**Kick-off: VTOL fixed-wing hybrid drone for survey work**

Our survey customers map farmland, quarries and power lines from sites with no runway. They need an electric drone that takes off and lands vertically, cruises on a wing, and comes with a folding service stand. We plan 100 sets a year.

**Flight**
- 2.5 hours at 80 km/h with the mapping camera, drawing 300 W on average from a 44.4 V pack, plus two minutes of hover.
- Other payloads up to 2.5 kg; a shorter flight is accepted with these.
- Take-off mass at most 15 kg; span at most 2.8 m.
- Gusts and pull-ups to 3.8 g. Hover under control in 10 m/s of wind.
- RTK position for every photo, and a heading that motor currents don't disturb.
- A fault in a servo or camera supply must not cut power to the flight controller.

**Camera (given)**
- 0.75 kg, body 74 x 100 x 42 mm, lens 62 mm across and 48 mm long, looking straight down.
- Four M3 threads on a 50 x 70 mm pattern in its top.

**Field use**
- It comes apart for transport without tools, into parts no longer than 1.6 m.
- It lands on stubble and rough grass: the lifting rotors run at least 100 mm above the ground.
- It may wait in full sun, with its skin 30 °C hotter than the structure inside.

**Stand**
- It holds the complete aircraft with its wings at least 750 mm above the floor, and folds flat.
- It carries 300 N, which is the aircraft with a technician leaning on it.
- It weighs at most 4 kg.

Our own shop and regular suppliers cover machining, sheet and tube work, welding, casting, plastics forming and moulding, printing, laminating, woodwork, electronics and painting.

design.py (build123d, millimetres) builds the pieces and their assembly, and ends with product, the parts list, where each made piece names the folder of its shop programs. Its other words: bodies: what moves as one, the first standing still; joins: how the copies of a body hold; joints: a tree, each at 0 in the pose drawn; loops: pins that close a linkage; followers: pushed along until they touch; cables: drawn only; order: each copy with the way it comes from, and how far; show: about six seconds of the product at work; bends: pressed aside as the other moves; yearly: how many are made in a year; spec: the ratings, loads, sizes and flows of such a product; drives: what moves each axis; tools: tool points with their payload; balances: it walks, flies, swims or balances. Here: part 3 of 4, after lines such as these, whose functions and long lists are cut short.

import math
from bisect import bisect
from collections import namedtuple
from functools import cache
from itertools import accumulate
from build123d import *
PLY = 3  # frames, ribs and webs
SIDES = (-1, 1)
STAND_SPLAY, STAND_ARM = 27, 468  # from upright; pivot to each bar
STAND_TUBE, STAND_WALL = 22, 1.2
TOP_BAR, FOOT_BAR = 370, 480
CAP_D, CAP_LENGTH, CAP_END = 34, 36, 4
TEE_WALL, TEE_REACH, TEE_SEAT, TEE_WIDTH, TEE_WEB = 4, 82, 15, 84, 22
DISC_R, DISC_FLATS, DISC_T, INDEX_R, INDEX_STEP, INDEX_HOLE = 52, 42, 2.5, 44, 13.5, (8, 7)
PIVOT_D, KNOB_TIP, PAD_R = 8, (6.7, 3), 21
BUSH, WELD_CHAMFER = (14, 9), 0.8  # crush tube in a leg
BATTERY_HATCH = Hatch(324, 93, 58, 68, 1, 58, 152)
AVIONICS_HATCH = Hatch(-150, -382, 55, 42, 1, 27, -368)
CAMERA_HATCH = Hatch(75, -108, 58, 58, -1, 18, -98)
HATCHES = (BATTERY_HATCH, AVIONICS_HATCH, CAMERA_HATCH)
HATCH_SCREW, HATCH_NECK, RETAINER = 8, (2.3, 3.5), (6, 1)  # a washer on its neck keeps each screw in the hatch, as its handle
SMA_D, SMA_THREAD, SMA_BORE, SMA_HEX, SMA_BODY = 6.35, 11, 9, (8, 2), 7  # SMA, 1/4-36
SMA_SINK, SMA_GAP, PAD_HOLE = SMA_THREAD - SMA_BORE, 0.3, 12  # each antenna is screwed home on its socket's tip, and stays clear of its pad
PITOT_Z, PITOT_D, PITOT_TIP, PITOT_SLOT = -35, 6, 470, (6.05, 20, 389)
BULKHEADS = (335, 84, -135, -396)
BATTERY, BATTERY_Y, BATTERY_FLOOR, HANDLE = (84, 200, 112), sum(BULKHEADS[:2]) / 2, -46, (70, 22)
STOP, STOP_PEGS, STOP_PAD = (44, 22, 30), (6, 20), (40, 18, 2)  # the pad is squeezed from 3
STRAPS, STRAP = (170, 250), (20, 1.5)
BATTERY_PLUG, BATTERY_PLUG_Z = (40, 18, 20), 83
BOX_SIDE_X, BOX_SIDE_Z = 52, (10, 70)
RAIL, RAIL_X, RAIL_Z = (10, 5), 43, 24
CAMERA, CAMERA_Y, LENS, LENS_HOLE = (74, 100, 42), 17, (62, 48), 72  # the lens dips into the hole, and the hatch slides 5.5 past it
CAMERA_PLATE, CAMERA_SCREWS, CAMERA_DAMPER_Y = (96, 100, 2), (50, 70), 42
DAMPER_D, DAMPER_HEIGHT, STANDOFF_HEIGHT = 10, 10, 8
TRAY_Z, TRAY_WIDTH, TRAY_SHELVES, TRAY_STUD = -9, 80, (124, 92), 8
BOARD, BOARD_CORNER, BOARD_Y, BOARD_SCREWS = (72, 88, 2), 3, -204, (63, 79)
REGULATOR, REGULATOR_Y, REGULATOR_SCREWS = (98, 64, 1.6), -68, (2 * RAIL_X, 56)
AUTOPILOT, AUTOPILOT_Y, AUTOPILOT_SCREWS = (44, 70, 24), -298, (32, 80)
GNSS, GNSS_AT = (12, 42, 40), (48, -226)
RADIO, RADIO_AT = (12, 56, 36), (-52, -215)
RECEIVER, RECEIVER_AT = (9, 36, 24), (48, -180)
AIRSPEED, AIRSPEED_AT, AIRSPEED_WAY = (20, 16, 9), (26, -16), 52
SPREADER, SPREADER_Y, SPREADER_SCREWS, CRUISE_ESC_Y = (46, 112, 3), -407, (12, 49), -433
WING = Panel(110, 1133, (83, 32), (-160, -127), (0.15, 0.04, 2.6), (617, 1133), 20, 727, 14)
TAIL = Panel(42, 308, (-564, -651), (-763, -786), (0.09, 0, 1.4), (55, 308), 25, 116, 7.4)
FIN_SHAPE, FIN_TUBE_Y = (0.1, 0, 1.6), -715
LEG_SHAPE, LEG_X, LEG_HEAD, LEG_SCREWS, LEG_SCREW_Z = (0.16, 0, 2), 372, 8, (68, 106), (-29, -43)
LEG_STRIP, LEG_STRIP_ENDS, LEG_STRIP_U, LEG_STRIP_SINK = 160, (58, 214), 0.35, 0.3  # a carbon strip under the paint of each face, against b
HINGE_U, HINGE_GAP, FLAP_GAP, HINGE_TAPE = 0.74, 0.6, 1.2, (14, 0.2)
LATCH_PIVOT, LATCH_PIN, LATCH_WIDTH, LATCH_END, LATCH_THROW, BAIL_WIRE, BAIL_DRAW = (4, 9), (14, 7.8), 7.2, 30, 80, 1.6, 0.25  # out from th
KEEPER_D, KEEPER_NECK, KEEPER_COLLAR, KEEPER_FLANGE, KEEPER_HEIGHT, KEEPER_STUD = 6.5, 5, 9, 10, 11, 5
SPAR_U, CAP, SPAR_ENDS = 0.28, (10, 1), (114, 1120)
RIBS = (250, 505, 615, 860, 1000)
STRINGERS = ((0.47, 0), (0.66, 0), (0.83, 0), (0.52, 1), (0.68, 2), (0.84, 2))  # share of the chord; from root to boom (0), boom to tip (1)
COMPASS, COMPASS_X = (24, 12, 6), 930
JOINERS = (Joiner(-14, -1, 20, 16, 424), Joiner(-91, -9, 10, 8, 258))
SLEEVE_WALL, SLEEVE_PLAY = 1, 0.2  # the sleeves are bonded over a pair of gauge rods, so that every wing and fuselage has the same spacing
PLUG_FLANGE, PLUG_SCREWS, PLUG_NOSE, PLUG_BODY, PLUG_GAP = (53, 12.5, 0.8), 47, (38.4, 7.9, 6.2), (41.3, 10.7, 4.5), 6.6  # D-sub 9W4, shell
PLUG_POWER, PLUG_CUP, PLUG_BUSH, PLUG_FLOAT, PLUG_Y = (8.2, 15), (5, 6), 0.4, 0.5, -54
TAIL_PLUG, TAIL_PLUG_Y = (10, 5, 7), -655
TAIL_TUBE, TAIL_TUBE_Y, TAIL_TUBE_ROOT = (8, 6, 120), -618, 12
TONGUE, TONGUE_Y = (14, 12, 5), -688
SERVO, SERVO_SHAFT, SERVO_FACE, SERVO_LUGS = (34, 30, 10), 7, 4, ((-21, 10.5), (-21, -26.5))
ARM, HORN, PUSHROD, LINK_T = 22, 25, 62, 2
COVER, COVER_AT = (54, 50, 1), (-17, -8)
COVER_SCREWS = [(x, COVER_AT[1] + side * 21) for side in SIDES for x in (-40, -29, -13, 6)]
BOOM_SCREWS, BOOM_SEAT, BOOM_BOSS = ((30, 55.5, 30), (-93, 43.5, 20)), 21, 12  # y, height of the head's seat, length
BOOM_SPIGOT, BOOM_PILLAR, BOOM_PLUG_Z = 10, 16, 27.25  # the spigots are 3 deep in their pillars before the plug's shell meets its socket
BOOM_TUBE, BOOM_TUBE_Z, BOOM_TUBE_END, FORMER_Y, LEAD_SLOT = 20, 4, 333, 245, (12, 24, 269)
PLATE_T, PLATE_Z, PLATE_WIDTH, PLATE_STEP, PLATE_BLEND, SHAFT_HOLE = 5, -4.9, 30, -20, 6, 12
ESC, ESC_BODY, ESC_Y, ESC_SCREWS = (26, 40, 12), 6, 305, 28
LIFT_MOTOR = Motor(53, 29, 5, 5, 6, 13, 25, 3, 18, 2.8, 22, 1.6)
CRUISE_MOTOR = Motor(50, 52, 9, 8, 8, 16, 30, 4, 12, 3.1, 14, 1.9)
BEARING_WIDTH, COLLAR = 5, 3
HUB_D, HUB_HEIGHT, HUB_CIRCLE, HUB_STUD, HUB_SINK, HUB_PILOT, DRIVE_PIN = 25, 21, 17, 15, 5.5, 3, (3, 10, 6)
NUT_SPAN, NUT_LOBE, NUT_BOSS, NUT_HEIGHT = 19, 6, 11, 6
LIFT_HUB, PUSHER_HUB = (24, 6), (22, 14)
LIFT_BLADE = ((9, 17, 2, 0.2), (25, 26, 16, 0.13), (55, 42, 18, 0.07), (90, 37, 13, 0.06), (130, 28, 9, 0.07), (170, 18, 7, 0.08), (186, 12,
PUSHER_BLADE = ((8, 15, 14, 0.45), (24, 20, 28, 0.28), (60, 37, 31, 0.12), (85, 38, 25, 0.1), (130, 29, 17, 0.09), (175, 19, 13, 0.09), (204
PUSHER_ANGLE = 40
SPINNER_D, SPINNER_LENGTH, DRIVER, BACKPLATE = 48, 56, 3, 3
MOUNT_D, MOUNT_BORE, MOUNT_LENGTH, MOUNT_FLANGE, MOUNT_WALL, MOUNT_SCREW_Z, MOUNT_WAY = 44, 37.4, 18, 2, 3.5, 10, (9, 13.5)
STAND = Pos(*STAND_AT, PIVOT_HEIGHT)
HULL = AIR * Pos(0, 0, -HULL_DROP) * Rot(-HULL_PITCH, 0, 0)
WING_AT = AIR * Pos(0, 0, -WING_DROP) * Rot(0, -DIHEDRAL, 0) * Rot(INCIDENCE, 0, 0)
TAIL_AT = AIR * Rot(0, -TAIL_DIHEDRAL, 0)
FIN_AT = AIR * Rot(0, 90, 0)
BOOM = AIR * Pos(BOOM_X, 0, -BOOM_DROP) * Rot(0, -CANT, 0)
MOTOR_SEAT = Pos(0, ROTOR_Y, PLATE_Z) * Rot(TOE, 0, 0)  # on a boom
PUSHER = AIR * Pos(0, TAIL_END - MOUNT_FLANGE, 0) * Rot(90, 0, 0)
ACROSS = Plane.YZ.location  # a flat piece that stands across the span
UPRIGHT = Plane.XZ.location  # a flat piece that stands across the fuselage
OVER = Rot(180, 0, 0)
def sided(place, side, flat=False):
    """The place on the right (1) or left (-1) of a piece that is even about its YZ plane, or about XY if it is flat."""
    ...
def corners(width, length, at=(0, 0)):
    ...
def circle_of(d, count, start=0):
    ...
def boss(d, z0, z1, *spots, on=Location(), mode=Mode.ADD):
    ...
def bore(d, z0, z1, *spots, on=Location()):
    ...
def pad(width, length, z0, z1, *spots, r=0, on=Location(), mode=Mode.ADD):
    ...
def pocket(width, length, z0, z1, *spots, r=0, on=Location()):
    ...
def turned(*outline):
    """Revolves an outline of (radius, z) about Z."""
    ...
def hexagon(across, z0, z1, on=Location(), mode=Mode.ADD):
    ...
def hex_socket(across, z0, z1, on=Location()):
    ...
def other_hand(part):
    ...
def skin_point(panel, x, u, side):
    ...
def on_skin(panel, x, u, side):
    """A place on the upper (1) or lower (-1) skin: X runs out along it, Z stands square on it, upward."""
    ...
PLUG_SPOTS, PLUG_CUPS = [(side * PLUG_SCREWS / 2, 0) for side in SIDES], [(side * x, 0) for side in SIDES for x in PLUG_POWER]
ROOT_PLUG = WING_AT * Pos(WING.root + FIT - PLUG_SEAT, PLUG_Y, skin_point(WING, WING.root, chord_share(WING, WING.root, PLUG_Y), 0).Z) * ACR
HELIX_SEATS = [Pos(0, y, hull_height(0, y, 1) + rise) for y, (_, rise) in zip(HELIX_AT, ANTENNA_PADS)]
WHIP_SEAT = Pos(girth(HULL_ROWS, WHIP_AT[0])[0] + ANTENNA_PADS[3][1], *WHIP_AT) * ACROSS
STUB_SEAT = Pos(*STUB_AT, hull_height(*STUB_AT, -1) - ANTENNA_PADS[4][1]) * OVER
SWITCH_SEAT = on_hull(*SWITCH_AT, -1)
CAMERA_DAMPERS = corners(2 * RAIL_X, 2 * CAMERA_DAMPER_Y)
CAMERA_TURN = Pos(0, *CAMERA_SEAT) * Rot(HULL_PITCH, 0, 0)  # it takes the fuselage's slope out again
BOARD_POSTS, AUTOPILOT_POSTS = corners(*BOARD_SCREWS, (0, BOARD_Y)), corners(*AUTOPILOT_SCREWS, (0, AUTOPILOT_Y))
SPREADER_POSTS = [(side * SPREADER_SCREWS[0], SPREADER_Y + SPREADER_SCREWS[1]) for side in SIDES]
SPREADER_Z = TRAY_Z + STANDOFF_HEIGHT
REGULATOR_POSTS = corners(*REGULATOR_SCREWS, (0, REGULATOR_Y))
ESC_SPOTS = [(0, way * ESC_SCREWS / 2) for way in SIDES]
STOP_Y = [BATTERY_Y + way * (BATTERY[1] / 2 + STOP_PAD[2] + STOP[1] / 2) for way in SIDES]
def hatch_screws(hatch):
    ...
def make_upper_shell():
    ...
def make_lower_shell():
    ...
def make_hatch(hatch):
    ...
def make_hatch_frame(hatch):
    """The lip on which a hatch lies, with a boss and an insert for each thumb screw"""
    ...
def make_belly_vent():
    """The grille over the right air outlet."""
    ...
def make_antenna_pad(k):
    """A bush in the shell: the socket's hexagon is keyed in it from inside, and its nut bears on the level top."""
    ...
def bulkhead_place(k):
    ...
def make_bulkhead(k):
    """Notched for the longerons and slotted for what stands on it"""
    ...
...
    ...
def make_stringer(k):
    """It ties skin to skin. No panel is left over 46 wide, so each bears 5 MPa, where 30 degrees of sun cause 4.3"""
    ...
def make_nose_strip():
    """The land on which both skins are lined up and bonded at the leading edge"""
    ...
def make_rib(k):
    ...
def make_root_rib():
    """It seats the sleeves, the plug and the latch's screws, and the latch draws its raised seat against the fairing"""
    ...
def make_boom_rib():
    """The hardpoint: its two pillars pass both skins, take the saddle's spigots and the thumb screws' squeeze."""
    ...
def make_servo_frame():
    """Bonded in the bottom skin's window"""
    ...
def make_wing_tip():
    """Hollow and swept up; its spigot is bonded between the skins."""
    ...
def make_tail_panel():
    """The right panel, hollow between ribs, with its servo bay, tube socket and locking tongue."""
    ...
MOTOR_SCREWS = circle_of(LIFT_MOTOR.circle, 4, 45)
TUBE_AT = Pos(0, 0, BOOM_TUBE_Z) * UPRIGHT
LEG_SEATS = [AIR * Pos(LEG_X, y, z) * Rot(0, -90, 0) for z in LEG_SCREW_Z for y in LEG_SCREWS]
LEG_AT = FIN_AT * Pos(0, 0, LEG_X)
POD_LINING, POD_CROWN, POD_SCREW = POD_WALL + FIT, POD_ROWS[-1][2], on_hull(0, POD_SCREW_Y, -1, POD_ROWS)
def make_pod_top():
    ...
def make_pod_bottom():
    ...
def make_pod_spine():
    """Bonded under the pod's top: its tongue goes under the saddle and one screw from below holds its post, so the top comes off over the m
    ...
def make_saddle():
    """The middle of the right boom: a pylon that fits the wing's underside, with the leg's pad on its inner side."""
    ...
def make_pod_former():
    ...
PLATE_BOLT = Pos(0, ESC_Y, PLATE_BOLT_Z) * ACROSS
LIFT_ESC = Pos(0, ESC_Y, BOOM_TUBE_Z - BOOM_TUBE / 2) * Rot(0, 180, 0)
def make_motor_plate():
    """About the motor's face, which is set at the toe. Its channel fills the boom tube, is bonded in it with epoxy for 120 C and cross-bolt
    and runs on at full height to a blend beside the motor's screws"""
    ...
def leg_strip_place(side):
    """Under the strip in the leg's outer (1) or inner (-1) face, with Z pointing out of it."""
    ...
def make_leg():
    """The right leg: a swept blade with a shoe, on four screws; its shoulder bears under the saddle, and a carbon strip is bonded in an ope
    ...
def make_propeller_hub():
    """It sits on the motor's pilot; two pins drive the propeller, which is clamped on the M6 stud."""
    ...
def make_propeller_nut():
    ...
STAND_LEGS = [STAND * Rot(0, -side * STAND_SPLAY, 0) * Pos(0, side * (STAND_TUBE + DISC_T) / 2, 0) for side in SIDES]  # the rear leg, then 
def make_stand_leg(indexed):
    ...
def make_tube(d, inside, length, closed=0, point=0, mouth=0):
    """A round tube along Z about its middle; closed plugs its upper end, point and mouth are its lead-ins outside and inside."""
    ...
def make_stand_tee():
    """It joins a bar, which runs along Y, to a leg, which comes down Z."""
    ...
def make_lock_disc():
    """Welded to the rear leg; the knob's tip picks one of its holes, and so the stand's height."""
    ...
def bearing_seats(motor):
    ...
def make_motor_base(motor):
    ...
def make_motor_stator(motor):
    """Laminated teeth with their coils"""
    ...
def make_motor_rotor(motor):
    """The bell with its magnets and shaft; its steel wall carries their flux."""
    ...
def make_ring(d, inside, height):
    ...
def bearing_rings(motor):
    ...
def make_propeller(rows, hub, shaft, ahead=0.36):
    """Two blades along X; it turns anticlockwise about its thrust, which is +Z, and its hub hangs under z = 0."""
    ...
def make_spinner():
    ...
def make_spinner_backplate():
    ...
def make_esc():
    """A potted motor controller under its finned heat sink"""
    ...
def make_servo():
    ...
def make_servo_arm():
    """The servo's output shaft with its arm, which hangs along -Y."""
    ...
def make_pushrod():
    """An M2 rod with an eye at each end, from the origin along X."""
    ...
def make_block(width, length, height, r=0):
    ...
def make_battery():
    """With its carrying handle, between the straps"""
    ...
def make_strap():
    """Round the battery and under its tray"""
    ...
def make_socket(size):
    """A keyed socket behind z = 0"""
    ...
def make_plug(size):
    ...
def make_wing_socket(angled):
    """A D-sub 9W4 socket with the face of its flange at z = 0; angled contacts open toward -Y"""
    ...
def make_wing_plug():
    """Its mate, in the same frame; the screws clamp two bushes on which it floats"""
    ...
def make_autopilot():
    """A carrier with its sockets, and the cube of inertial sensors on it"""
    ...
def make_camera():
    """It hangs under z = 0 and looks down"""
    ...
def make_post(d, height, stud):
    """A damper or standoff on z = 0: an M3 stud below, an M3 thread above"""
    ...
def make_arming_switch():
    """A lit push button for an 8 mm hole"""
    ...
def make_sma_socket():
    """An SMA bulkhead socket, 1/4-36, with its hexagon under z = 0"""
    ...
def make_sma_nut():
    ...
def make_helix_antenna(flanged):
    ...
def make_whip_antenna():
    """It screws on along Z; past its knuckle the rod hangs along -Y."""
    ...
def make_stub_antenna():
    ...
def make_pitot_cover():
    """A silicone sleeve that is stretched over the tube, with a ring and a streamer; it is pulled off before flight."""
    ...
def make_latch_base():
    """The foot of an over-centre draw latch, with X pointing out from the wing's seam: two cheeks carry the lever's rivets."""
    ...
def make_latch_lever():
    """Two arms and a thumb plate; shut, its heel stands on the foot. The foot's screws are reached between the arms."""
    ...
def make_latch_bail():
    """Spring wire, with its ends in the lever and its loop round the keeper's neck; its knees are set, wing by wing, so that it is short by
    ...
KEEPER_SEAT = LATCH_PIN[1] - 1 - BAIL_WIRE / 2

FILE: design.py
@cache
def make_keeper_collar():
    """The bail lies on its rim."""
    bore_r, waist, rim, flange = 2.05, KEEPER_D / 2, KEEPER_COLLAR / 2, KEEPER_FLANGE / 2
    with BuildPart() as collar:
        turned((bore_r, 0), (flange, 0), (flange, 1), (waist, 1), (waist, KEEPER_SEAT - 1.5), (rim, KEEPER_SEAT - 0.5), (rim, KEEPER_SEAT), (bore_r, KEEPER_SEAT))
    return collar.part


@cache
def make_latch_keeper():
    """A shoulder screw, M4, which clamps the collar; its head keeps the bail on."""
    high, r, neck = KEEPER_HEIGHT - 1.5, KEEPER_D / 2, KEEPER_NECK / 2
    with BuildPart() as keeper:
        turned((0, -KEEPER_STUD), (2, -KEEPER_STUD), (2, KEEPER_SEAT), (neck, KEEPER_SEAT), (neck, high), (r, high), (r, KEEPER_HEIGHT - 0.7), (r - 0.7, KEEPER_HEIGHT), (0, KEEPER_HEIGHT))
        hex_socket(2.5, KEEPER_HEIGHT - 2.5, KEEPER_HEIGHT)
    return keeper.part


@cache
def make_boom_tube():
    """Square carbon tube, ordered with a window for the plug and, at each end, the holes for the motor plate's screws and a slot for the leads"""
    with BuildPart() as tube:
        pad(BOOM_TUBE, BOOM_TUBE, -BOOM_TUBE_END, BOOM_TUBE_END, r=2, on=TUBE_AT)
        pocket(BOOM_TUBE - 2, BOOM_TUBE - 2, -BOOM_TUBE_END, BOOM_TUBE_END, on=TUBE_AT)
        pocket(*(size + 2 * PLUG_FLOAT + 1 for size in PLUG_BODY[:2]), 0, BOOM_PLUG_Z - BOOM_TUBE_Z, r=2, on=BOOM_PLUG)
        for end in (Rot(0, 0, 0), Rot(0, 0, 180)):
            bore(3.1, -BOOM_TUBE, BOOM_TUBE, on=end * PLATE_BOLT)
            bore(3.4, -2, 1, *ESC_SPOTS, on=end * LIFT_ESC)
            pocket(*LEAD_SLOT[:2], -BOOM_TUBE, BOOM_TUBE_Z, (0, LEAD_SLOT[2]), r=4, on=end)
    return tube.part


@cache
def make_end_cap():
    with BuildPart() as cap:
        boss(CAP_D, CAP_END - CAP_LENGTH, CAP_END)
        fillet(cap.edges().sort_by(Axis.Z)[-1], 3)
        bore(0.97 * STAND_TUBE, -CAP_LENGTH, 0)
    return cap.part


@cache
def make_stand_pad():
    """A half-round foam sleeve over a top bar, its tee and its caps."""
    end, cap, tee = TOP_BAR / 2 + CAP_END, TOP_BAR / 2 + CAP_END - CAP_LENGTH - 0.5, TEE_WIDTH / 2 + STAND_TUBE
    steps = [(CAP_D / 2, end), (CAP_D / 2, cap), (STAND_TUBE / 2, cap), (STAND_TUBE / 2, tee), (STAND_TUBE / 2 + TEE_WALL, tee)]
    with BuildPart() as sleeve:
        with BuildSketch():
            Polygon((PAD_R, -end), (PAD_R, end), *steps, *((r, -y) for r, y in steps[::-1]), align=None)
        revolve(axis=Axis.Y, revolution_arc=-170)
    return sleeve.part


@cache
def make_lock_knob():
    """It runs in the front leg's tapped bush; three turns draw its plain tip out of the disc, and it stays in the leg."""
    with BuildPart() as pin:
        boss(PIVOT_D, -STAND_TUBE, 0)
        boss(KNOB_TIP[0], -STAND_TUBE - KNOB_TIP[1], 0)
        boss(BUSH[0] - 1, 0, 10)
        boss(22, 10, 22)
        fillet(pin.edges().sort_by(Axis.Z)[-1], 5)
    return pin.part


# ---------------------------------------------------------------- bought: fasteners

@cache
def make_cap_screw(d, length):
    head, key = {2: (3.8, 1.5), 3: (5.5, 2.5), 4: (7, 3)}[d]
    with BuildPart() as screw:
        boss(d, -length, 0)
        boss(head, 0, d)
        hex_socket(key, 0.45 * d, d)
    return screw.part


@cache
def make_button_screw(d, length):
    head, height, key = {3: (5.7, 1.65, 2), 4: (7.6, 2.2, 2.5), 8: (14, 4.4, 5)}[d]
    with BuildPart() as screw:
        turned((0, -length), (d / 2, -length), (d / 2, 0), (head / 2, 0), (head / 2, 0.15 * height), (0.455 * head, 0.4 * height), (0.22 * head, height), (0, height))
        hex_socket(key, 0.35 * height, height)
    return screw.part


@cache
def make_tapping_screw(length):
    with BuildPart() as screw:
        turned((0, -length), (0.2, -length), (1.1, 1.76 - length), (1.1, 0), (2.1, 0), (2.1, 1.06), (1.4, 1.83), (0, 1.83))
        pocket(2, 0.5, 0.9, 2)
        pocket(0.5, 2, 0.9, 2)
    return screw.part

@cache
def make_thumb_screw(d, length, head, height, neck=None):
    with BuildPart() as screw:
        boss(head, 0, height)
        chamfer(screw.edges().sort_by(Axis.Z)[-1], 1)
        bore(1.2, 2, height, *circle_of(head + 0.4, 10))
        boss(d, -length, -neck[1] if neck else 0)
        if neck:
            boss(neck[0], -neck[1], 0)
    return screw.part


@cache
def make_nut(d, collar=0):
    across, height = {2: (4, 1.6), 3: (5.5, 2.4), 8: (13, 6.8)}[d]
    with BuildPart() as nut:
        hexagon(across, 0, height)
        if collar:
            boss(0.92 * across, height, height + collar)
        bore(d, 0, height + collar)
    return nut.part


@cache
def make_insert(d, length):
    with BuildPart() as insert:
        boss(d + 1, -length, 0)
        bore(d, -length, 0)
    return insert.part


@cache
def make_pin(d, length):
    with BuildPart() as pin:
        boss(d, 0, length)
        chamfer(pin.edges().filter_by(GeomType.CIRCLE), 0.3)
    return pin.part


# ---------------------------------------------------------------- places

HANDS = (("Left", -1), ("Right", 1))
ARMS = [sided(BOOM, side) * Rot(0, 0, turn) for turn in (0, 180) for side in SIDES]  # front left, front right, rear left, rear right
MOTORS = [arm * MOTOR_SEAT * OVER for arm in ARMS]
HUBS = [motor * Pos(0, 0, LIFT_MOTOR.length) for motor in MOTORS]
CLOCKWISE, ANTICLOCKWISE = (0, 3), (1, 2)
ESCS = [*(arm * LIFT_ESC for arm in ARMS), HULL * Pos(0, CRUISE_ESC_Y, SPREADER_Z + SPREADER[2])]
SPINNER = PUSHER * Pos(0, 0, CRUISE_MOTOR.length + DRIVER + BACKPLATE) * Rot(0, 0, 90 + PUSHER_ANGLE)
SURFACES = [(panel, frame, side) for panel, frame in ((WING, WING_AT), (TAIL, TAIL_AT)) for side in SIDES]  # ailerons, then ruddervators
SMA_SEATS = [*(HULL * seat for seat in HELIX_SEATS), *(sided(HULL * WHIP_SEAT, side) for side in SIDES), HULL * STUB_SEAT]
SMA_SOCKETS = [seat * Pos(0, 0, -SMA_SINK) for seat in SMA_SEATS]
CAMERA_BAY = HULL * Pos(0, CAMERA_Y, RAIL_Z - DAMPER_HEIGHT)
CAMERA_AT = CAMERA_BAY * CAMERA_TURN
BOARD_AT = HULL * Pos(0, BOARD_Y, TRAY_Z + STANDOFF_HEIGHT)
REGULATOR_AT = HULL * Pos(0, REGULATOR_Y, RAIL_Z - STANDOFF_HEIGHT) * Rot(0, 180, 0)
AUTOPILOT_AT = HULL * Pos(0, AUTOPILOT_Y, TRAY_Z + DAMPER_HEIGHT)
BATTERY_PLUG_AT = HULL * Pos(0, BULKHEADS[1] + 6, BATTERY_PLUG_Z) * Rot(-90, 0, 0)
STOPS = [HULL * Pos(0, y, BATTERY_FLOOR) * Rot(0, 0, turn) for y, turn in zip(STOP_Y, (0, 180))]
PITOT_ROOT = BULKHEADS[0] - PLY / 2
PITOT_COVER = HULL * Pos(0, PITOT_TIP, PITOT_Z)
BARS = [[STAND * Rot(0, -side * STAND_SPLAY, 0) * Pos(0, 0, up * STAND_ARM) * UPRIGHT for side in SIDES] for up in (1, -1)]  # top, then foot
LINK_SIDE = LINK_T / 2 + 1.6  # the pushrod's eyes run beside arm and horn


def pair(place, flat=False):
    return [sided(place, side, flat) for side in SIDES]


def at_surfaces(local, flat=False):
    """local(panel) lists places in a panel's frame; this gives them for all four control surfaces."""
    return [sided(frame * place, side, flat) for panel, frame, side in SURFACES for place in local(panel)]


def rod_place(panel):
    _, arm, horn = linkage(panel)
    return hinge_place(panel) * Plane(arm + Vector(LINK_SIDE, 0, 0), x_dir=horn - arm, z_dir=(1, 0, 0)).location


def link_pins(panel, x):
    return [hinge_place(panel) * Pos(pin + Vector(x, 0, 0)) * ACROSS for pin in linkage(panel)[1:]]


def arm_place(panel):
    return hinge_place(panel) * Pos(linkage(panel)[0].position) * ACROSS


def tape_place(panel):
    return on_skin(panel, sum(panel.flap) / 2, HINGE_U, 1) * Pos(0, 0, 0.04)


def make_tape(panel):
    return make_block(panel.flap[1] - panel.flap[0] - 6, *HINGE_TAPE)


def make_sleeve(joiner, in_wing):
    outside, inside = joiner.d + 2 * SLEEVE_WALL, joiner.d + SLEEVE_PLAY
    return make_tube(outside, inside, joiner.reach + 1.4 - WING.root, 2, mouth=0.5) if in_wing else make_tube(outside, inside, 2 * WING.root - 1.6, mouth=0.5)


def make_joiner(joiner):
    return make_tube(joiner.d, joiner.bore, 2 * joiner.reach - 0.6, point=0.3 * (joiner.d - joiner.bore))


def sleeve_places(joiner):
    return pair(joiner_place(joiner) * Pos(0, 0, (joiner.reach + 2.6 + WING.root) / 2))


def tube_place(frame, y):
    return frame * Pos(TAIL_TUBE_ROOT + 0.2 + TAIL_TUBE[2] / 2, y, 0) * ACROSS


LEFT_WING, LEFT_TAIL, LEFT_BOOM = sided(WING_AT, -1), sided(TAIL_AT, -1), sided(BOOM, -1)
WING_PLUGS = pair(ROOT_PLUG) + pair(BOOM * BOOM_PLUG)
LATCHES = [place * Rot(0, 0, -90) for place in pair(WING_AT * LATCH * Rot(0, 0, 90))]
COMPASS_AT = WING_AT * web_place(SPAR_U) * Pos(COMPASS_X - WING.root, skin_point(WING, COMPASS_X, SPAR_U, 0).Z, PLY / 2)

if __name__ == "__main__":
    assembly = Compound(children=[
        HULL * make_upper_shell(),  # Upper shell-1
        HULL * make_lower_shell(),  # Lower shell-1
        HULL * make_hatch(BATTERY_HATCH),  # Battery hatch-1
        HULL * make_hatch(AVIONICS_HATCH),  # Avionics hatch-1
        HULL * make_hatch(CAMERA_HATCH),  # Camera hatch-1
        HULL * make_hatch_frame(BATTERY_HATCH),  # Battery hatch frame-1
        HULL * make_hatch_frame(AVIONICS_HATCH),  # Avionics hatch frame-1
        HULL * make_hatch_frame(CAMERA_HATCH),  # Camera hatch frame-1
        *[HULL * place * Pos(0, 0, -HATCH_NECK[1]) * make_insert(3, 4) for hatch in HATCHES for place in hatch_screws(hatch)],  # Hatch insert
        *[HULL * place * make_thumb_screw(3, HATCH_SCREW, 12, 7, HATCH_NECK) for hatch in HATCHES for place in hatch_screws(hatch)],  # Hatch screw
        *[HULL * place * Pos(0, 0, -HATCH_NECK[1]) * make_ring(RETAINER[0], HATCH_NECK[0], RETAINER[1]) for hatch in HATCHES for place in hatch_screws(hatch)],  # Retaining washer
        HULL * other_hand(make_belly_vent()),  # Left belly vent-1
        HULL * make_belly_vent(),  # Right belly vent-1
        HULL * make_antenna_pad(0),  # Navigation antenna pad-1
        HULL * make_antenna_pad(1),  # Front antenna pad-1
        HULL * make_antenna_pad(2),  # Rear antenna pad-1
        HULL * other_hand(make_antenna_pad(3)),  # Left antenna pad-1
        HULL * make_antenna_pad(3),  # Right antenna pad-1
        HULL * make_antenna_pad(4),  # Belly antenna pad-1
        bulkhead_place(0) * make_bulkhead(0),  # Nose bulkhead-1
        bulkhead_place(1) * make_bulkhead(1),  # Main bulkhead-1
        bulkhead_place(2) * make_bulkhead(2),  # Rear bulkhead-1
        bulkhead_place(3) * make_bulkhead(3),  # Tail bulkhead-1
        *[place * make_longeron() for place in pair(HULL, True)],  # Longeron
        *[HULL * Pos(side * BOX_SIDE_X, 0, 0) * ACROSS * make_box_side() for side in SIDES],  # Wing box side
        HULL * Pos(0, 0, BATTERY_FLOOR - PLY / 2) * make_battery_tray(),  # Battery tray-1
        HULL * Pos(0, 0, TRAY_Z - PLY / 2) * make_avionics_tray(),  # Avionics tray-1
        *[HULL * Pos(side * RAIL_X, CAMERA_Y, RAIL_Z) * make_payload_rail() for side in SIDES],  # Payload rail
        CAMERA_BAY * make_camera_plate(),  # Camera plate-1
        HULL * Pos(0, SPREADER_Y, SPREADER_Z + SPREADER[2] / 2) * make_heat_spreader(),  # Heat spreader-1
        *[HULL * Pos(*spot, SPREADER_Z + SPREADER[2]) * make_button_screw(3, 8) for spot in SPREADER_POSTS],  # Spreader screw
        LEFT_WING * other_hand(make_root_fairing()),  # Left root fairing-1
        WING_AT * make_root_fairing(),  # Right root fairing-1
        HULL * make_tail_cone(),  # Tail cone-1
        FIN_AT * make_ventral_fin(),  # Ventral fin-1
        joiner_place(JOINERS[0]) * make_sleeve(JOINERS[0], False),  # Main centre sleeve-1
        joiner_place(JOINERS[1]) * make_sleeve(JOINERS[1], False),  # Rear centre sleeve-1
        joiner_place(JOINERS[0]) * make_joiner(JOINERS[0]),  # Main joiner-1
        joiner_place(JOINERS[1]) * make_joiner(JOINERS[1]),  # Rear joiner-1

        HULL * Pos(0, BATTERY_Y, BATTERY_FLOOR) * make_battery(),  # Battery-1
        *[HULL * Pos(0, y, BATTERY_FLOOR) * make_strap() for y in STRAPS],  # Battery strap
        *[place * make_battery_stop() for place in STOPS],  # Battery stop
        *[place * Pos(0, STOP[1] / 2, STOP_PAD[1] / 2 + 2) * Rot(-90, 0, 0) * make_block(*STOP_PAD) for place in STOPS],  # Stop pad
        BATTERY_PLUG_AT * make_socket(BATTERY_PLUG),  # Battery socket-1
        BATTERY_PLUG_AT * make_plug(BATTERY_PLUG),  # Battery plug-1
        BOARD_AT * make_power_board(),  # Power board-1
        *[HULL * Pos(*spot, TRAY_Z) * make_post(5.5, STANDOFF_HEIGHT, TRAY_STUD) for spot in BOARD_POSTS + SPREADER_POSTS],  # Board standoff
        REGULATOR_AT * make_regulator_board(),  # Regulator board-1
        *[HULL * Pos(*spot, RAIL_Z) * OVER * make_post(5.5, STANDOFF_HEIGHT, TRAY_STUD) for spot in REGULATOR_POSTS],  # Board standoff
        *[HULL * Pos(*spot, TRAY_Z) * make_post(DAMPER_D, DAMPER_HEIGHT, TRAY_STUD) for spot in AUTOPILOT_POSTS],  # Damper
        *[HULL * Pos(x, CAMERA_Y + y, RAIL_Z) * OVER * make_post(DAMPER_D, DAMPER_HEIGHT, RAIL[1]) for x, y in CAMERA_DAMPERS],  # Camera damper
        *[HULL * Pos(*spot, TRAY_Z - PLY) * OVER * make_nut(3, 1.6) for spot in BOARD_POSTS + SPREADER_POSTS + AUTOPILOT_POSTS],  # Tray nut
        *[BOARD_AT * Pos(*spot, BOARD[2]) * make_button_screw(3, 6) for spot in corners(*BOARD_SCREWS)],  # Equipment screw
        *[AUTOPILOT_AT * Pos(*spot, 2) * make_button_screw(3, 6) for spot in corners(*AUTOPILOT_SCREWS)],  # Equipment screw
        *[CAMERA_AT * Pos(*spot, CAMERA_PLATE[2]) * make_button_screw(3, 6) for spot in corners(*CAMERA_SCREWS)],  # Equipment screw
        *[CAMERA_BAY * Pos(*spot, -CAMERA_PLATE[2]) * OVER * make_button_screw(3, 6) for spot in CAMERA_DAMPERS],  # Equipment screw
        *[REGULATOR_AT * Pos(*spot, REGULATOR[2]) * make_button_screw(3, 6) for spot in corners(*REGULATOR_SCREWS)],  # Equipment screw
        AUTOPILOT_AT * make_autopilot(),  # Flight controller-1
        CAMERA_AT * make_camera(),  # Mapping camera-1
        HULL * Pos(*GNSS_AT, TRAY_Z) * make_block(*GNSS, 3),  # Satellite receiver-1
        HULL * Pos(*RADIO_AT, TRAY_Z) * make_block(*RADIO, 3),  # Telemetry radio-1
        HULL * Pos(*RECEIVER_AT, TRAY_Z) * make_block(*RECEIVER, 2),  # Control receiver-1
        bulkhead_place(0) * Pos(*AIRSPEED_AT, -PLY / 2) * OVER * make_block(*AIRSPEED, 2),  # Airspeed sensor-1
        HULL * SWITCH_SEAT * make_arming_switch(),  # Arming switch-1
        HULL * Pos(0, (PITOT_ROOT + PITOT_TIP) / 2, PITOT_Z) * UPRIGHT * make_tube(PITOT_D, 2, PITOT_TIP - PITOT_ROOT),  # Pitot tube-1
        PITOT_COVER * make_pitot_cover(),  # Pitot cover-1
        *[place * make_sma_socket() for place in SMA_SOCKETS],  # Antenna socket
        *[seat * Pos(0, 0, -SMA_GAP) * make_sma_nut() for seat in SMA_SEATS],  # Socket nut
        SMA_SEATS[0] * make_helix_antenna(False),  # Navigation antenna-1
        *[seat * make_helix_antenna(True) for seat in SMA_SEATS[1:3]],  # Survey antenna
        *[seat * make_whip_antenna() for seat in SMA_SEATS[3:5]],  # Side antenna
        SMA_SEATS[5] * make_stub_antenna(),  # Belly antenna-1
        *[place * make_wing_socket(False) for place in WING_PLUGS[:2]],  # Root socket
        *[place * make_wing_socket(True) for place in WING_PLUGS[2:]],  # Boom socket
        *[place * make_wing_plug() for place in WING_PLUGS],  # Wing plug
        *[place * Pos(*spot) * make_tapping_screw(6.5) for place in WING_PLUGS for spot in PLUG_SPOTS],  # Socket screw
        *[place * Pos(*spot, PLUG_GAP - PLUG_BUSH) * OVER * make_tapping_screw(6.5) for place in WING_PLUGS for spot in PLUG_SPOTS],  # Plug screw
        *[place * make_socket(TAIL_PLUG) for place in pair(TAIL_AT * TAIL_PLUG_AT)],  # Tail socket
        *[place * make_plug(TAIL_PLUG) for place in pair(TAIL_AT * TAIL_PLUG_AT)],  # Tail plug

        LEFT_WING * other_hand(make_wing_skin(1)),  # Left top skin-1
        WING_AT * make_wing_skin(1),  # Right top skin-1
        LEFT_WING * other_hand(make_wing_skin(-1)),  # Left bottom skin-1
        WING_AT * make_wing_skin(-1),  # Right bottom skin-1
        LEFT_WING * other_hand(make_root_rib()),  # Left root rib-1
        WING_AT * make_root_rib(),  # Right root rib-1
        LEFT_WING * other_hand(make_boom_rib()),  # Left boom rib-1
        WING_AT * make_boom_rib(),  # Right boom rib-1
        LEFT_WING * other_hand(make_servo_frame()),  # Left servo frame-1
        WING_AT * make_servo_frame(),  # Right servo frame-1
        LEFT_WING * other_hand(make_wing_tip()),  # Left wing tip-1
        WING_AT * make_wing_tip(),  # Right wing tip-1
        LEFT_WING * other_hand(make_aileron(-1)),  # Left inner aileron-1
        WING_AT * make_aileron(-1),  # Right inner aileron-1
        LEFT_WING * other_hand(make_aileron(1)),  # Left outer aileron-1
        WING_AT * make_aileron(1),  # Right outer aileron-1
        *[place * make_spar_web(0) for place in pair(WING_AT * web_place(SPAR_U), True)],  # Inner spar web
        *[place * make_spar_web(1) for place in pair(WING_AT * web_place(SPAR_U), True)],  # Outer spar web
        *[place * make_rear_spar() for place in pair(WING_AT * REAR_SPAR, True)],  # Rear spar
        *[place * make_stringer(0) for place in pair(WING_AT * web_place(STRINGERS[0][0]), True)],  # Stringer A
        *[place * make_stringer(1) for place in pair(WING_AT * web_place(STRINGERS[1][0]), True)],  # Stringer B
        *[place * make_stringer(2) for place in pair(WING_AT * web_place(STRINGERS[2][0]), True)],  # Stringer C
        *[place * make_stringer(3) for place in pair(WING_AT * web_place(STRINGERS[3][0]), True)],  # Stringer D
        *[place * make_stringer(4) for place in pair(WING_AT * web_place(STRINGERS[4][0]), True)],  # Stringer E
        *[place * make_stringer(5) for place in pair(WING_AT * web_place(STRINGERS[5][0]), True)],  # Stringer F
        sided(WING_AT * NOSE, -1) * other_hand(make_nose_strip()),  # Left nose strip-1
        WING_AT * NOSE * make_nose_strip(),  # Right nose strip-1
        *[place * make_block(*COMPASS, 1) for place in pair(COMPASS_AT)],  # Compass
        *[sided(WING_AT * cap_place(up), side) * Pos(0, 0, -CAP[1] / 2) * make_block(SPAR_ENDS[1] - SPAR_ENDS[0], *CAP) for side in SIDES for up in (1, -1)],  # Spar cap
        *[place * make_rib(0) for place in pair(WING_AT * Pos(RIBS[0], 0, 0) * ACROSS, True)],  # Rib A
        *[place * make_rib(1) for place in pair(WING_AT * Pos(RIBS[1], 0, 0) * ACROSS, True)],  # Rib B
        *[place * make_rib(2) for place in pair(WING_AT * Pos(RIBS[2], 0, 0) * ACROSS, True)],  # Rib C
        *[place * make_rib(3) for place in pair(WING_AT * Pos(RIBS[3], 0, 0) * ACROSS, True)],  # Rib D
        *[place * make_rib(4) for place in pair(WING_AT * Pos(RIBS[4], 0, 0) * ACROSS, True)],  # Rib E
        *[place * make_sleeve(JOINERS[0], True) for place in sleeve_places(JOINERS[0])],  # Main wing sleeve
        *[place * make_sleeve(JOINERS[1], True) for place in sleeve_places(JOINERS[1])],  # Rear wing sleeve
        *[place * make_latch_base() for place in LATCHES],  # Latch base
        *[place * make_latch_lever() for place in LATCHES],  # Latch lever
        *[place * make_latch_bail() for place in LATCHES],  # Latch bail
        *[sided(WING_AT * LATCH * Pos(*spot, 1), side) * make_tapping_screw(9.5) for side in SIDES for spot in LATCH_SPOTS],  # Latch screw
        *[place * make_insert(4, 6) for place in pair(WING_AT * KEEPER)],  # Keeper insert
        *[place * make_keeper_collar() for place in pair(WING_AT * KEEPER)],  # Keeper collar
        *[place * make_latch_keeper() for place in pair(WING_AT * KEEPER)],  # Latch keeper
        *[place * make_tape(WING) for place in pair(WING_AT * tape_place(WING))],  # Aileron hinge

        LEFT_TAIL * other_hand(make_tail_panel()),  # Left tail panel-1
        TAIL_AT * make_tail_panel(),  # Right tail panel-1
        LEFT_TAIL * other_hand(make_flap(TAIL)),  # Left ruddervator-1
        TAIL_AT * make_flap(TAIL),  # Right ruddervator-1
        *[place * make_tape(TAIL) for place in pair(TAIL_AT * tape_place(TAIL))],  # Ruddervator hinge
        *[place * make_tube(*TAIL_TUBE) for place in (*pair(tube_place(TAIL_AT, TAIL_TUBE_Y)), tube_place(FIN_AT, FIN_TUBE_Y))],  # Tail tube
        *[place * make_insert(3, 4) for place in pair(TAIL_AT * TONGUE_AT * Pos(0, 0, -TONGUE[2] / 2) * OVER)],  # Tail insert
        *[place * make_button_screw(3, 8) for place in pair(TAIL_AT * TONGUE_AT * Pos(0, 0, TAIL_SCREW_SEAT) * OVER)],  # Tail screw

        *[place * make_servo() for place in at_surfaces(lambda p: [servo_place(p)], True)],  # Servo
        *[place * make_servo_arm() for place in at_surfaces(lambda p: [arm_place(p)])],  # Servo arm
        *[place * make_servo_cover() for place in at_surfaces(lambda p: [servo_place(p) * Pos(0, 0, -p.seat - COVER[2] / 2)], True)],  # Servo cover
        *[place * make_tapping_screw(6.5) for place in at_surfaces(lambda p: [servo_place(p) * Pos(*spot, -1) * OVER for spot in SERVO_LUGS])],  # Servo screw
        *[place * make_tapping_screw(6.5) for place in at_surfaces(lambda p: [servo_place(p) * Pos(*spot, -p.seat - COVER[2]) * OVER for spot in COVER_SCREWS])],  # Cover screw
        *[place * make_horn(WING) for place in pair(WING_AT * hinge_place(WING) * ACROSS, True)],  # Aileron horn
        *[place * make_horn(TAIL) for place in pair(TAIL_AT * hinge_place(TAIL) * ACROSS, True)],  # Ruddervator horn
        *[place * make_pushrod() for place in at_surfaces(lambda p: [rod_place(p)], True)],  # Pushrod
        *[place * make_cap_screw(2, 8) for place in at_surfaces(lambda p: link_pins(p, LINK_SIDE + 1.6))],  # Link screw
        *[place * OVER * make_nut(2) for place in at_surfaces(lambda p: link_pins(p, -LINK_T / 2))],  # Link nut

        LEFT_BOOM * other_hand(make_saddle()),  # Left saddle-1
        BOOM * make_saddle(),  # Right saddle-1
        *[place * make_boom_tube() for place in pair(BOOM)],  # Boom tube
        *[arm * make_pod_top() for arm in ARMS],  # Pod top
        *[arm * make_pod_bottom() for arm in ARMS],  # Pod bottom
        *[arm * make_pod_former() for arm in ARMS],  # Pod former
        *[arm * make_pod_spine() for arm in ARMS],  # Pod spine
        *[arm * POD_SCREW * make_tapping_screw(9.5) for arm in ARMS],  # Pod screw
        *[arm * MOTOR_SEAT * make_motor_plate() for arm in ARMS],  # Motor plate
        *[arm * PLATE_BOLT * Pos(0, 0, BOOM_TUBE / 2) * make_cap_screw(3, 25) for arm in ARMS],  # Plate bolt
        *[arm * PLATE_BOLT * OVER * Pos(0, 0, BOOM_TUBE / 2) * make_nut(3, 1.6) for arm in ARMS],  # Plate nut
        *[place * Pos(*spot, SPIGOT_TOP) * make_insert(5, 6) for place in pair(BOOM) for spot in BOOM_SPOTS],  # Boom insert
        *[place * Pos(0, *BOOM_SCREWS[0][:2]) * make_thumb_screw(5, BOOM_SCREWS[0][2], 10, 9) for place in pair(BOOM)],  # Front boom screw
        *[place * Pos(0, *BOOM_SCREWS[1][:2]) * make_thumb_screw(5, BOOM_SCREWS[1][2], 10, 9) for place in pair(BOOM)],  # Rear boom screw
        sided(LEG_AT, -1) * other_hand(make_leg()),  # Left leg-1
        LEG_AT * make_leg(),  # Right leg-1
        *[sided(LEG_AT * leg_strip_place(face), side) * make_block(LEG_STRIP, *CAP) for side in SIDES for face in SIDES],  # Leg strip
        *[sided(seat, side) * make_insert(4, 6) for side in SIDES for seat in LEG_SEATS],  # Leg insert
        *[sided(seat, side) * Pos(0, 0, LEG_HEAD) * make_button_screw(4, 14) for side in SIDES for seat in LEG_SEATS],  # Leg screw
        *[place * make_esc() for place in ESCS],  # Motor controller
        *[place * Pos(*spot, ESC_BODY) * make_button_screw(3, 12) for place in ESCS for spot in ESC_SPOTS],  # Controller screw

        *[motor * make_motor_base(LIFT_MOTOR) for motor in MOTORS],  # Lift motor base
        *[motor * make_motor_stator(LIFT_MOTOR) for motor in MOTORS],  # Lift motor stator
        *[motor * make_motor_rotor(LIFT_MOTOR) for motor in MOTORS],  # Lift motor bell
        *[motor * Pos(0, 0, z) * bearing_rings(LIFT_MOTOR)[0] for motor in MOTORS for z in bearing_seats(LIFT_MOTOR)],  # Lift bearing outer ring
        *[motor * Pos(0, 0, z) * bearing_rings(LIFT_MOTOR)[1] for motor in MOTORS for z in bearing_seats(LIFT_MOTOR)],  # Lift bearing inner ring
        *[motor * Pos(0, 0, 0.5) * make_ring(LIFT_MOTOR.shaft + 2.6, LIFT_MOTOR.shaft, COLLAR - 0.5) for motor in MOTORS],  # Lift motor collar
        *[motor * Pos(*spot, -PLATE_T) * OVER * make_cap_screw(3, 10) for motor in MOTORS for spot in MOTOR_SCREWS],  # Lift motor screw
        *[HUBS[k] * make_propeller_hub() for k in CLOCKWISE],  # Black hub
        *[HUBS[k] * make_propeller_hub() for k in ANTICLOCKWISE],  # Bright hub
        *[hub * Pos(*spot, HUB_HEIGHT - HUB_SINK) * make_cap_screw(3, 20) for hub in HUBS for spot in circle_of(HUB_CIRCLE, 2)],  # Hub screw
        *[hub * Pos(*spot, HUB_HEIGHT - DRIVE_PIN[2]) * make_pin(*DRIVE_PIN[:2]) for hub in HUBS for spot in circle_of(HUB_CIRCLE, 2, 90)],  # Drive pin
        *[HUBS[k] * Pos(0, 0, HUB_HEIGHT) * OVER * Rot(0, 0, 90) * other_hand(make_propeller(LIFT_BLADE, LIFT_HUB, 6)) for k in CLOCKWISE],  # Clockwise propeller
        *[HUBS[k] * Pos(0, 0, HUB_HEIGHT) * OVER * Rot(0, 0, 90) * make_propeller(LIFT_BLADE, LIFT_HUB, 6) for k in ANTICLOCKWISE],  # Anticlockwise propeller
        *[HUBS[k] * Pos(0, 0, HUB_HEIGHT + LIFT_HUB[1]) * make_propeller_nut() for k in CLOCKWISE],  # Black propeller nut
        *[HUBS[k] * Pos(0, 0, HUB_HEIGHT + LIFT_HUB[1]) * make_propeller_nut() for k in ANTICLOCKWISE],  # Bright propeller nut

        PUSHER * make_pusher_mount(),  # Pusher mount-1

        *[PUSHER * screw * make_button_screw(3, 5) for screw in MOUNT_SCREWS],  # Mount screw
        PUSHER * make_motor_base(CRUISE_MOTOR),  # Cruise motor base-1
        PUSHER * make_motor_stator(CRUISE_MOTOR),  # Cruise motor stator-1
        PUSHER * make_motor_rotor(CRUISE_MOTOR),  # Cruise motor bell-1
        *[PUSHER * Pos(0, 0, z) * bearing_rings(CRUISE_MOTOR)[0] for z in bearing_seats(CRUISE_MOTOR)],  # Cruise bearing outer ring
        *[PUSHER * Pos(0, 0, z) * bearing_rings(CRUISE_MOTOR)[1] for z in bearing_seats(CRUISE_MOTOR)],  # Cruise bearing inner ring
        PUSHER * Pos(0, 0, 0.5) * make_ring(CRUISE_MOTOR.shaft + 2.6, CRUISE_MOTOR.shaft, COLLAR - 0.5),  # Cruise motor collar-1
        *[PUSHER * Pos(*spot, -MOUNT_WALL) * OVER * make_cap_screw(4, 10) for spot in circle_of(CRUISE_MOTOR.circle, 4, 45)],  # Cruise motor screw
        SPINNER * Pos(0, 0, -BACKPLATE) * make_spinner_backplate(),  # Spinner backplate-1
        SPINNER * OVER * make_propeller(PUSHER_BLADE, PUSHER_HUB, 8, ahead=0.5),  # Pusher propeller-1
        SPINNER * Pos(0, 0, PUSHER_HUB[1]) * make_ring(16, 8.4, 1.6),  # Pusher washer-1
        SPINNER * Pos(0, 0, PUSHER_HUB[1] + 1.6) * make_nut(8, 2.4),  # Pusher nut-1
        SPINNER * make_spinner(),  # Spinner-1
        SPINNER * Pos(0, 0, SPINNER_LENGTH - 5) * make_cap_screw(3, 30),  # Spinner screw-1

        STAND_LEGS[0] * make_stand_leg(False),  # Rear stand leg-1
        STAND_LEGS[1] * make_stand_leg(True),  # Front stand leg-1
        *[leg * UPRIGHT * make_tube(*BUSH, STAND_TUBE) for leg in STAND_LEGS],  # Leg bush
        STAND_LEGS[1] * Pos(0, 0, INDEX_R) * UPRIGHT * make_tube(BUSH[0], PIVOT_D, STAND_TUBE),  # Index bush-1
        STAND * UPRIGHT * make_lock_disc(),  # Lock disc-1
        *[leg * Pos(0, 0, up * STAND_ARM) * Rot(90 + 90 * up, 0, 0) * make_stand_tee() for up in (1, -1) for leg in STAND_LEGS],  # Stand tee
        *[bar * make_tube(STAND_TUBE, STAND_TUBE - 2 * STAND_WALL, TOP_BAR) for bar in BARS[0]],  # Top bar
        *[bar * make_tube(STAND_TUBE, STAND_TUBE - 2 * STAND_WALL, FOOT_BAR) for bar in BARS[1]],  # Foot bar
        *[bar * Rot(turn, 0, 0) * Pos(0, 0, length / 2) * make_end_cap() for bars, length in zip(BARS, (TOP_BAR, FOOT_BAR)) for bar in bars for turn in (0, 180)],  # End cap
        *[Pos(bar.position) * Rot(0, -5, 0) * make_stand_pad() for bar in BARS[0]],  # Stand pad
        STAND * UPRIGHT * Pos(0, 0, STAND_TUBE + DISC_T / 2) * make_button_screw(PIVOT_D, 60),  # Pivot bolt-1
        STAND * UPRIGHT * OVER * Pos(0, 0, STAND_TUBE + DISC_T / 2) * make_nut(PIVOT_D, 2.4),  # Pivot nut-1
        STAND_LEGS[1] * Pos(0, STAND_TUBE / 2, INDEX_R) * Rot(-90, 0, 0) * make_lock_knob(),  # Lock knob-1
    ])


# ---------------------------------------------------------------- pieces

WHITE, BLUE, BLACK, CARBON, BRIGHT = "white paint", "#3f9be8 paint", "black paint", "#1c1d20 plastic", "aluminium"
ANODISED = "black anodised"


def made(material, finish, *names, **more):
    return {name: {"folder": name.lower().replace(" ", "_"), "material": material, "finish": finish, **more} for name in names}


def both(*names):
    return [f"{hand} {name}" for name in names for hand, _ in HANDS]


def bought(what, finish, material, grams=None, **more):
    return {"bought": what, "finish": finish, "material": material, **({"grams": grams} if grams else {}), **more}


def thread(d, z0, z1, *spots, male=False, pitch=None):
    pitch = pitch or {2: 0.4, 3: 0.5, 4: 0.7, 5: 0.8, 6: 1, 8: 1.25}[d]
    return [{"male": male, "d": d, "pitch": pitch, "from": [x, y, z0], "to": [x, y, z1]} for x, y in spots or [(0, 0)]]


def carbon(what, area, length):
    return bought(f"carbon {what}, {length:.0f} long", CARBON, "carbon fibre", round(1.55e-3 * area * length, 1))


def carbon_tube(d, inside, length):
    return carbon(f"tube {d:g} x {inside:g}", math.pi / 4 * (d * d - inside * inside), length)


def motor_pieces(name, unit, motor, grams, bell_threads, base_finish):
    return {f"{name} motor base": bought(unit, base_finish, "aluminium", grams[0], threads=thread(motor.screw, 0, motor.foot, *circle_of(motor.circle, 4, 45))),
            f"{name} motor stator": bought(unit, "copper", "copper", grams[1]),
            f"{name} motor bell": bought(unit, "#202226 paint", "steel", grams[2], threads=bell_threads),
            f"{name} bearing outer ring": bought(unit, "steel", "steel"), f"{name} bearing inner ring": bought(unit, "steel", "steel"),
            f"{name} motor collar": bought(unit, "steel", "steel")}


SMA, SERVO_UNIT = dict(pitch=0.706), "digital wing servo 7.4 V, 1.0 N m, metal gears 300:1, potentiometer"
STUDS = lambda height, stud: thread(3, 0, -stud, male=True) + thread(3, height, height - 5.5)
ANTENNA_PAD_NAMES = [f"{name} antenna pad" for name in ("Navigation", "Front", "Rear", "Left", "Right", "Belly")]
D_SUB, LATCH_UNIT = "D-sub 9W4 {}, 4 x 40 A and 5 signal contacts, {}", "over-centre draw latch 30 x 9"
PIECES = {
    **made("ABS", WHITE, "Upper shell", "Lower shell", "Pod top", "Pod bottom", "Servo cover", *both("top skin", "bottom skin")),
    **made("PA12", WHITE, "Battery hatch", "Avionics hatch", "Camera hatch", "Tail cone", "Ventral fin", *ANTENNA_PAD_NAMES, *both("root fairing", "wing tip", "inner aileron", "outer aileron", "saddle", "leg")),
    **made("PA12", BLUE, *both("tail panel", "ruddervator")),
    **made("PA12", "white plastic", "Battery hatch frame", "Avionics hatch frame", "Camera hatch frame", "Battery stop", "Pod former", "Pod spine", *both("root rib", "boom rib", "servo frame")),
    **made("PA12", "black plastic", "Stand tee", *both("belly vent")),
    **made("plywood", "plywood", "Nose bulkhead", "Main bulkhead", "Rear bulkhead", "Tail bulkhead", "Longeron", "Wing box side", "Battery tray", "Avionics tray",
           "Inner spar web", "Outer spar web", "Rear spar", *(f"Rib {letter}" for letter in "ABCDE"), *(f"Stringer {letter}" for letter in "ABCDEF")),
    **made("spruce", "spruce", *both("nose strip")),
    **made("aluminium 6061-T6", BRIGHT, "Payload rail", "Camera plate", "Heat spreader", "Motor plate", "Pusher mount"),
    **made("aluminium 6061-T6", ANODISED, "Aileron horn", "Ruddervator horn", threads=thread(2, LINK_T / 2, -LINK_T / 2, (0, -HORN))),
    **{f"{shade} hub": {"folder": "propeller_hub", "material": "aluminium 6061-T6", "finish": finish, "threads": thread(6, HUB_HEIGHT + HUB_STUD, HUB_HEIGHT + 5, male=True)}
       for shade, finish in (("Black", ANODISED), ("Bright", BRIGHT))},
    **{f"{shade} propeller nut": {"folder": "propeller_nut", "material": "aluminium 6061-T6", "finish": finish, "threads": thread(6, 0, NUT_HEIGHT)}
       for shade, finish in (("Black", ANODISED), ("Bright", BRIGHT))},
    **made("mild steel S235", BLACK, "Rear stand leg", "Front stand leg", "Leg bush", "Lock disc", "Top bar", "Foot bar"),
    **made("mild steel S235", BLACK, "Index bush", threads=thread(PIVOT_D, STAND_TUBE / 2, -STAND_TUBE / 2)),
    **made("FR4", "green", "Power board", "Regulator board"),

    **motor_pieces("Lift", "brushless outrunner motor 53 x 29, 260 rpm/V, 44.4 V 1600 W peak", LIFT_MOTOR, (26, 98, 68), thread(3, LIFT_MOTOR.length, LIFT_MOTOR.length - LIFT_MOTOR.cap, *circle_of(HUB_CIRCLE, 2)), "#202226 paint"),
    **motor_pieces("Cruise", "brushless outrunner motor 50 x 52, 200 rpm/V, 44.4 V 1250 W peak", CRUISE_MOTOR, (40, 165, 115),
                   thread(8, CRUISE_MOTOR.length + 34, CRUISE_MOTOR.length + 16, male=True) + thread(3, CRUISE_MOTOR.length + 34, CRUISE_MOTOR.length + 23), BRIGHT),
    "Motor controller": bought("brushless motor controller 12S 40 A, CAN, potted, with heat sink", "#26282c plastic", "aluminium", 32),
    "Clockwise propeller": bought("carbon propeller 15 x 5 inch, clockwise", "#34373c plastic", "carbon fibre", 27),
    "Anticlockwise propeller": bought("carbon propeller 15 x 5 inch, anticlockwise", "#34373c plastic", "carbon fibre", 27),
    "Pusher propeller": bought("carbon propeller 16.5 x 10 inch", CARBON, "carbon fibre", 44),
    "Spinner": bought("aluminium spinner cone 48", "chrome", "aluminium", 19),
    "Spinner backplate": bought("spinner backplate 48 x 8", "chrome", "aluminium", 13),
    "Servo": bought(SERVO_UNIT, "#b9bcc2 plastic", "aluminium", 26),
    "Servo arm": bought(SERVO_UNIT, "#d8401e paint", "aluminium", 2, threads=thread(2, LINK_T / 2, -LINK_T / 2, (0, -ARM))),
    "Pushrod": bought("pushrod M2 with two rod ends, 62 between eyes", "blackened steel", "steel", 3),
    "Aileron hinge": bought("aramid hinge strip 14 x 0.2, 510 long", WHITE, "fabric", 2, flexible=True),
    "Ruddervator hinge": bought("aramid hinge strip 14 x 0.2, 247 long", BLUE, "fabric", 1, flexible=True),

    "Battery": bought("semi-solid lithium battery pack 12S 44.4 V 22 Ah 10C, with handle, 175 A fuse, protection and thermistor", "#2b2f36 plastic", "plastic", 4000),
    "Battery strap": bought("hook-and-loop battery strap 20", "black fabric", "fabric", 9, flexible=True),
    "Stop pad": bought("self-adhesive foam pad 40 x 18 x 3", "black foam", "foam", 0.3),
    "Battery socket": bought("anti-spark battery socket QS10, 180 A, 300 A peak", "black plastic", "plastic", 22),
    "Battery plug": bought("anti-spark battery plug QS10, 180 A, 300 A peak", "black plastic", "plastic", 24),
    "Root socket": bought(D_SUB.format("socket", "straight"), "steel", "steel", 18),
    "Boom socket": bought(D_SUB.format("socket", "right-angled"), "steel", "steel", 19),
    "Wing plug": bought(D_SUB.format("plug", "straight, on float bushes"), "steel", "steel", 17),
    "Tail socket": bought("servo panel socket, 3 contacts", "black plastic", "plastic", 1),
    "Tail plug": bought("servo panel plug, 3 contacts", "black plastic", "plastic", 1),
    "Flight controller": bought("flight controller 5 V 3 W, with inertial sensors, barometer and compass", "#e8731a plastic", "plastic", 75),
    "Satellite receiver": bought("RTK satellite receiver 5 V 1.5 W, three antenna inputs", "#8d9299 plastic", "plastic", 32),
    "Telemetry radio": bought("telemetry radio 5 V 4 W, two antennas", "#3a3f47 plastic", "plastic", 35),
    "Control receiver": bought("control receiver 5 V 0.5 W", "black plastic", "plastic", 11),
    "Airspeed sensor": bought("airspeed sensor 5 V 0.1 W", "black plastic", "plastic", 5),
    "Compass": bought("CAN compass 5 to 12 V 0.2 W", "black plastic", "plastic", 3),
    "Arming switch": bought("arming push-button switch 8 mm with LED, 5 V", "red plastic", "plastic", 2),
    "Mapping camera": bought("mapping camera 61 MP with 35 mm lens, 7.4 V 6 W", "black plastic", "aluminium", 750, threads=thread(3, 0, -6, *corners(*CAMERA_SCREWS))),
    "Pitot tube": bought("pitot-static tube 6 x 136, side ports", BRIGHT, "aluminium", 10),
    "Pitot cover": bought("pitot cover with streamer, bore 5.6", "#c8201e fabric", "silicone", 9),
    "Antenna socket": bought("SMA bulkhead socket 1/4-36", "gold", "brass", 3, threads=thread(SMA_D, SMA_THREAD, 0, male=True, **SMA)),
    "Socket nut": bought("nut 1/4-36, 8 across", "gold", "brass", threads=thread(SMA_D, 0, SMA_HEX[1], **SMA)),
    "Navigation antenna": bought("helix satellite antenna 25 x 55, SMA", "black plastic", "plastic", 18, threads=thread(SMA_D, SMA_HEX[1], SMA_BORE, **SMA)),
    "Survey antenna": bought("flanged helix RTK antenna 25 x 55, SMA", "black plastic", "plastic", 22, threads=thread(SMA_D, SMA_HEX[1], SMA_BORE, **SMA)),
    "Side antenna": bought("elbow rod antenna 130, SMA", "black plastic", "plastic", 14, threads=thread(SMA_D, SMA_HEX[1], SMA_BORE, **SMA)),
    "Belly antenna": bought("stub antenna 50, SMA", "black plastic", "plastic", 7, threads=thread(SMA_D, SMA_HEX[1], SMA_BORE, **SMA)),
    "Damper": bought("silicone gel vibration damper 10 x 10, M3 x 8, 1.5 N/mm", "black rubber", "silicone", 2, threads=STUDS(DAMPER_HEIGHT, TRAY_STUD)),
    "Camera damper": bought("vibration damper 10 x 10, M3 x 5", "black rubber", "rubber", 2, threads=STUDS(DAMPER_HEIGHT, RAIL[1])),
    "Board standoff": bought("male-female standoff M3 x 8", "brass", "brass", threads=STUDS(STANDOFF_HEIGHT, TRAY_STUD)),

    "Main joiner": carbon_tube(*JOINERS[0][2:4], 2 * JOINERS[0].reach), "Rear joiner": carbon_tube(*JOINERS[1][2:4], 2 * JOINERS[1].reach),
    **{f"{name} centre sleeve": carbon_tube(j.d + 2 * SLEEVE_WALL, j.d + SLEEVE_PLAY, 2 * WING.root) for name, j in zip(("Main", "Rear"), JOINERS)},
    **{f"{name} wing sleeve": carbon_tube(j.d + 2 * SLEEVE_WALL, j.d + SLEEVE_PLAY, j.reach - WING.root) for name, j in zip(("Main", "Rear"), JOINERS)},
    "Tail tube": carbon_tube(*TAIL_TUBE), "Spar cap": carbon("strip 10 x 1", CAP[0] * CAP[1], SPAR_ENDS[1] - SPAR_ENDS[0]),
    "Boom tube": carbon("square tube 20 x 20 x 1", 4 * BOOM_TUBE - 4, 2 * BOOM_TUBE_END),
    "Leg strip": {**carbon("strip 10 x 1", CAP[0] * CAP[1], LEG_STRIP), "finish": WHITE},
    "Latch keeper": bought("latch keeper stud M4", "stainless steel", "stainless steel", threads=thread(4, KEEPER_SEAT - 1, -KEEPER_STUD, male=True)),
    "Keeper collar": bought("flanged spacer for the latch keeper", "stainless steel", "stainless steel"),
    "Latch base": bought(LATCH_UNIT, "#e6e6e6 paint", "stainless steel"), "Latch lever": bought(LATCH_UNIT, "#e6e6e6 paint", "stainless steel"),
    "Latch bail": bought(f"wire bail {BAIL_WIRE} for the draw latch", "#e6e6e6 paint", "stainless spring steel 301", flexible=True),
    "End cap": bought("rubber tube cap 22", "#2c2e31 rubber", "rubber"),
    "Stand pad": bought("slit foam sleeve 42 x 22", "#7fa9d6 foam", "foam", 12),
    "Lock knob": bought("knob screw M8 x 25 with dog point", "black plastic", "steel", 22, threads=thread(8, 0, -STAND_TUBE, male=True)),
    "Hatch screw": bought("captive knurled thumb screw M3 x 8, with locking patch", "black plastic", "aluminium", threads=thread(3, -HATCH_NECK[1], -HATCH_SCREW, male=True)),
    "Retaining washer": bought("rubber retaining washer 6 x 2.3 x 1", "black rubber", "rubber"),
    **{f"{name} boom screw": bought(f"knurled thumb screw M5 x {length}, with locking patch", "stainless steel", "stainless steel", threads=thread(5, 12 - length, -length, male=True))
       for name, (_, _, length) in zip(("Front", "Rear"), BOOM_SCREWS)},
    **{name: {"bought": size, "finish": "blackened steel"} for name, size in {"Cover screw": "TAPPING 2.2x6.5", "Pod screw": "TAPPING 2.2x9.5", "Link screw": "ISO4762 M2x8", "Lift motor screw": "ISO4762 M3x10", "Spinner screw": "ISO4762 M3x30",
                                                                              "Pivot bolt": "ISO7380 M8x60"}.items()},
    **{name: {"bought": size} for name, size in {
        "Hatch insert": "INSERT M3x4", "Tail insert": "INSERT M3x4", "Leg insert": "INSERT M4x6", "Keeper insert": "INSERT M4x6", "Boom insert": "INSERT M5x6", "Tray nut": "ISO10511 M3", "Link nut": "ISO4032 M2",
        "Equipment screw": "ISO7380 M3x6", "Controller screw": "ISO7380 M3x12", "Mount screw": "ISO7380 M3x5", "Tail screw": "ISO7380 M3x8", "Spreader screw": "ISO7380 M3x8", "Leg screw": "ISO7380 M4x14",
        "Servo screw": "TAPPING 2.2x6.5", "Latch screw": "TAPPING 2.2x9.5", "Hub screw": "ISO4762 M3x20", "Cruise motor screw": "ISO4762 M4x10", "Drive pin": "ISO2338 3x10",
        "Socket screw": "TAPPING 2.2x6.5", "Plug screw": "TAPPING 2.2x6.5", "Plate bolt": "ISO4762 M3x25", "Plate nut": "ISO10511 M3",
        "Pusher washer": "ISO7089 M8", "Pusher nut": "ISO7040 M8", "Pivot nut": "ISO7040 M8"}.items()},
}


# ---------------------------------------------------------------- order of assembly, and what is joined on the way

X, Y, Z = Vector(1, 0, 0), Vector(0, 1, 0), Vector(0, 0, 1)
JOINS = []


def point(frame, *at):
    return [round(v, 3) for v in (frame * Pos(*at)).position]


def heading(frame, way):
    return [round(v, 5) for v in (frame * Pos(way)).position - frame.position]


def copy(name, k=0):
    return f"{name}-{k + 1}"


def batch(name, k, count):
    return [copy(name, k * count + i) for i in range(count)]


def put(what, frame=None, way=Z, travel=30, join="glue", to=(), **more):
    """A step: what comes along way of the frame, and is joined to the copies in to."""
    copies = [what] if isinstance(what, str) else what
    JOINS.extend([a, b, join] for a in copies for b in ([to] if isinstance(to, str) else to))
    return {"put": copies, **({"from": heading(frame, way), "travel": travel} if frame else {}), **more}


def glued(a, *others):
    JOINS.extend([a, b, "glue"] for b in others)


def group(name, steps, frame, way=Z, travel=30, **more):
    return [{"group": name, "steps": steps}, put("@" + name, frame, way, travel, **more)]
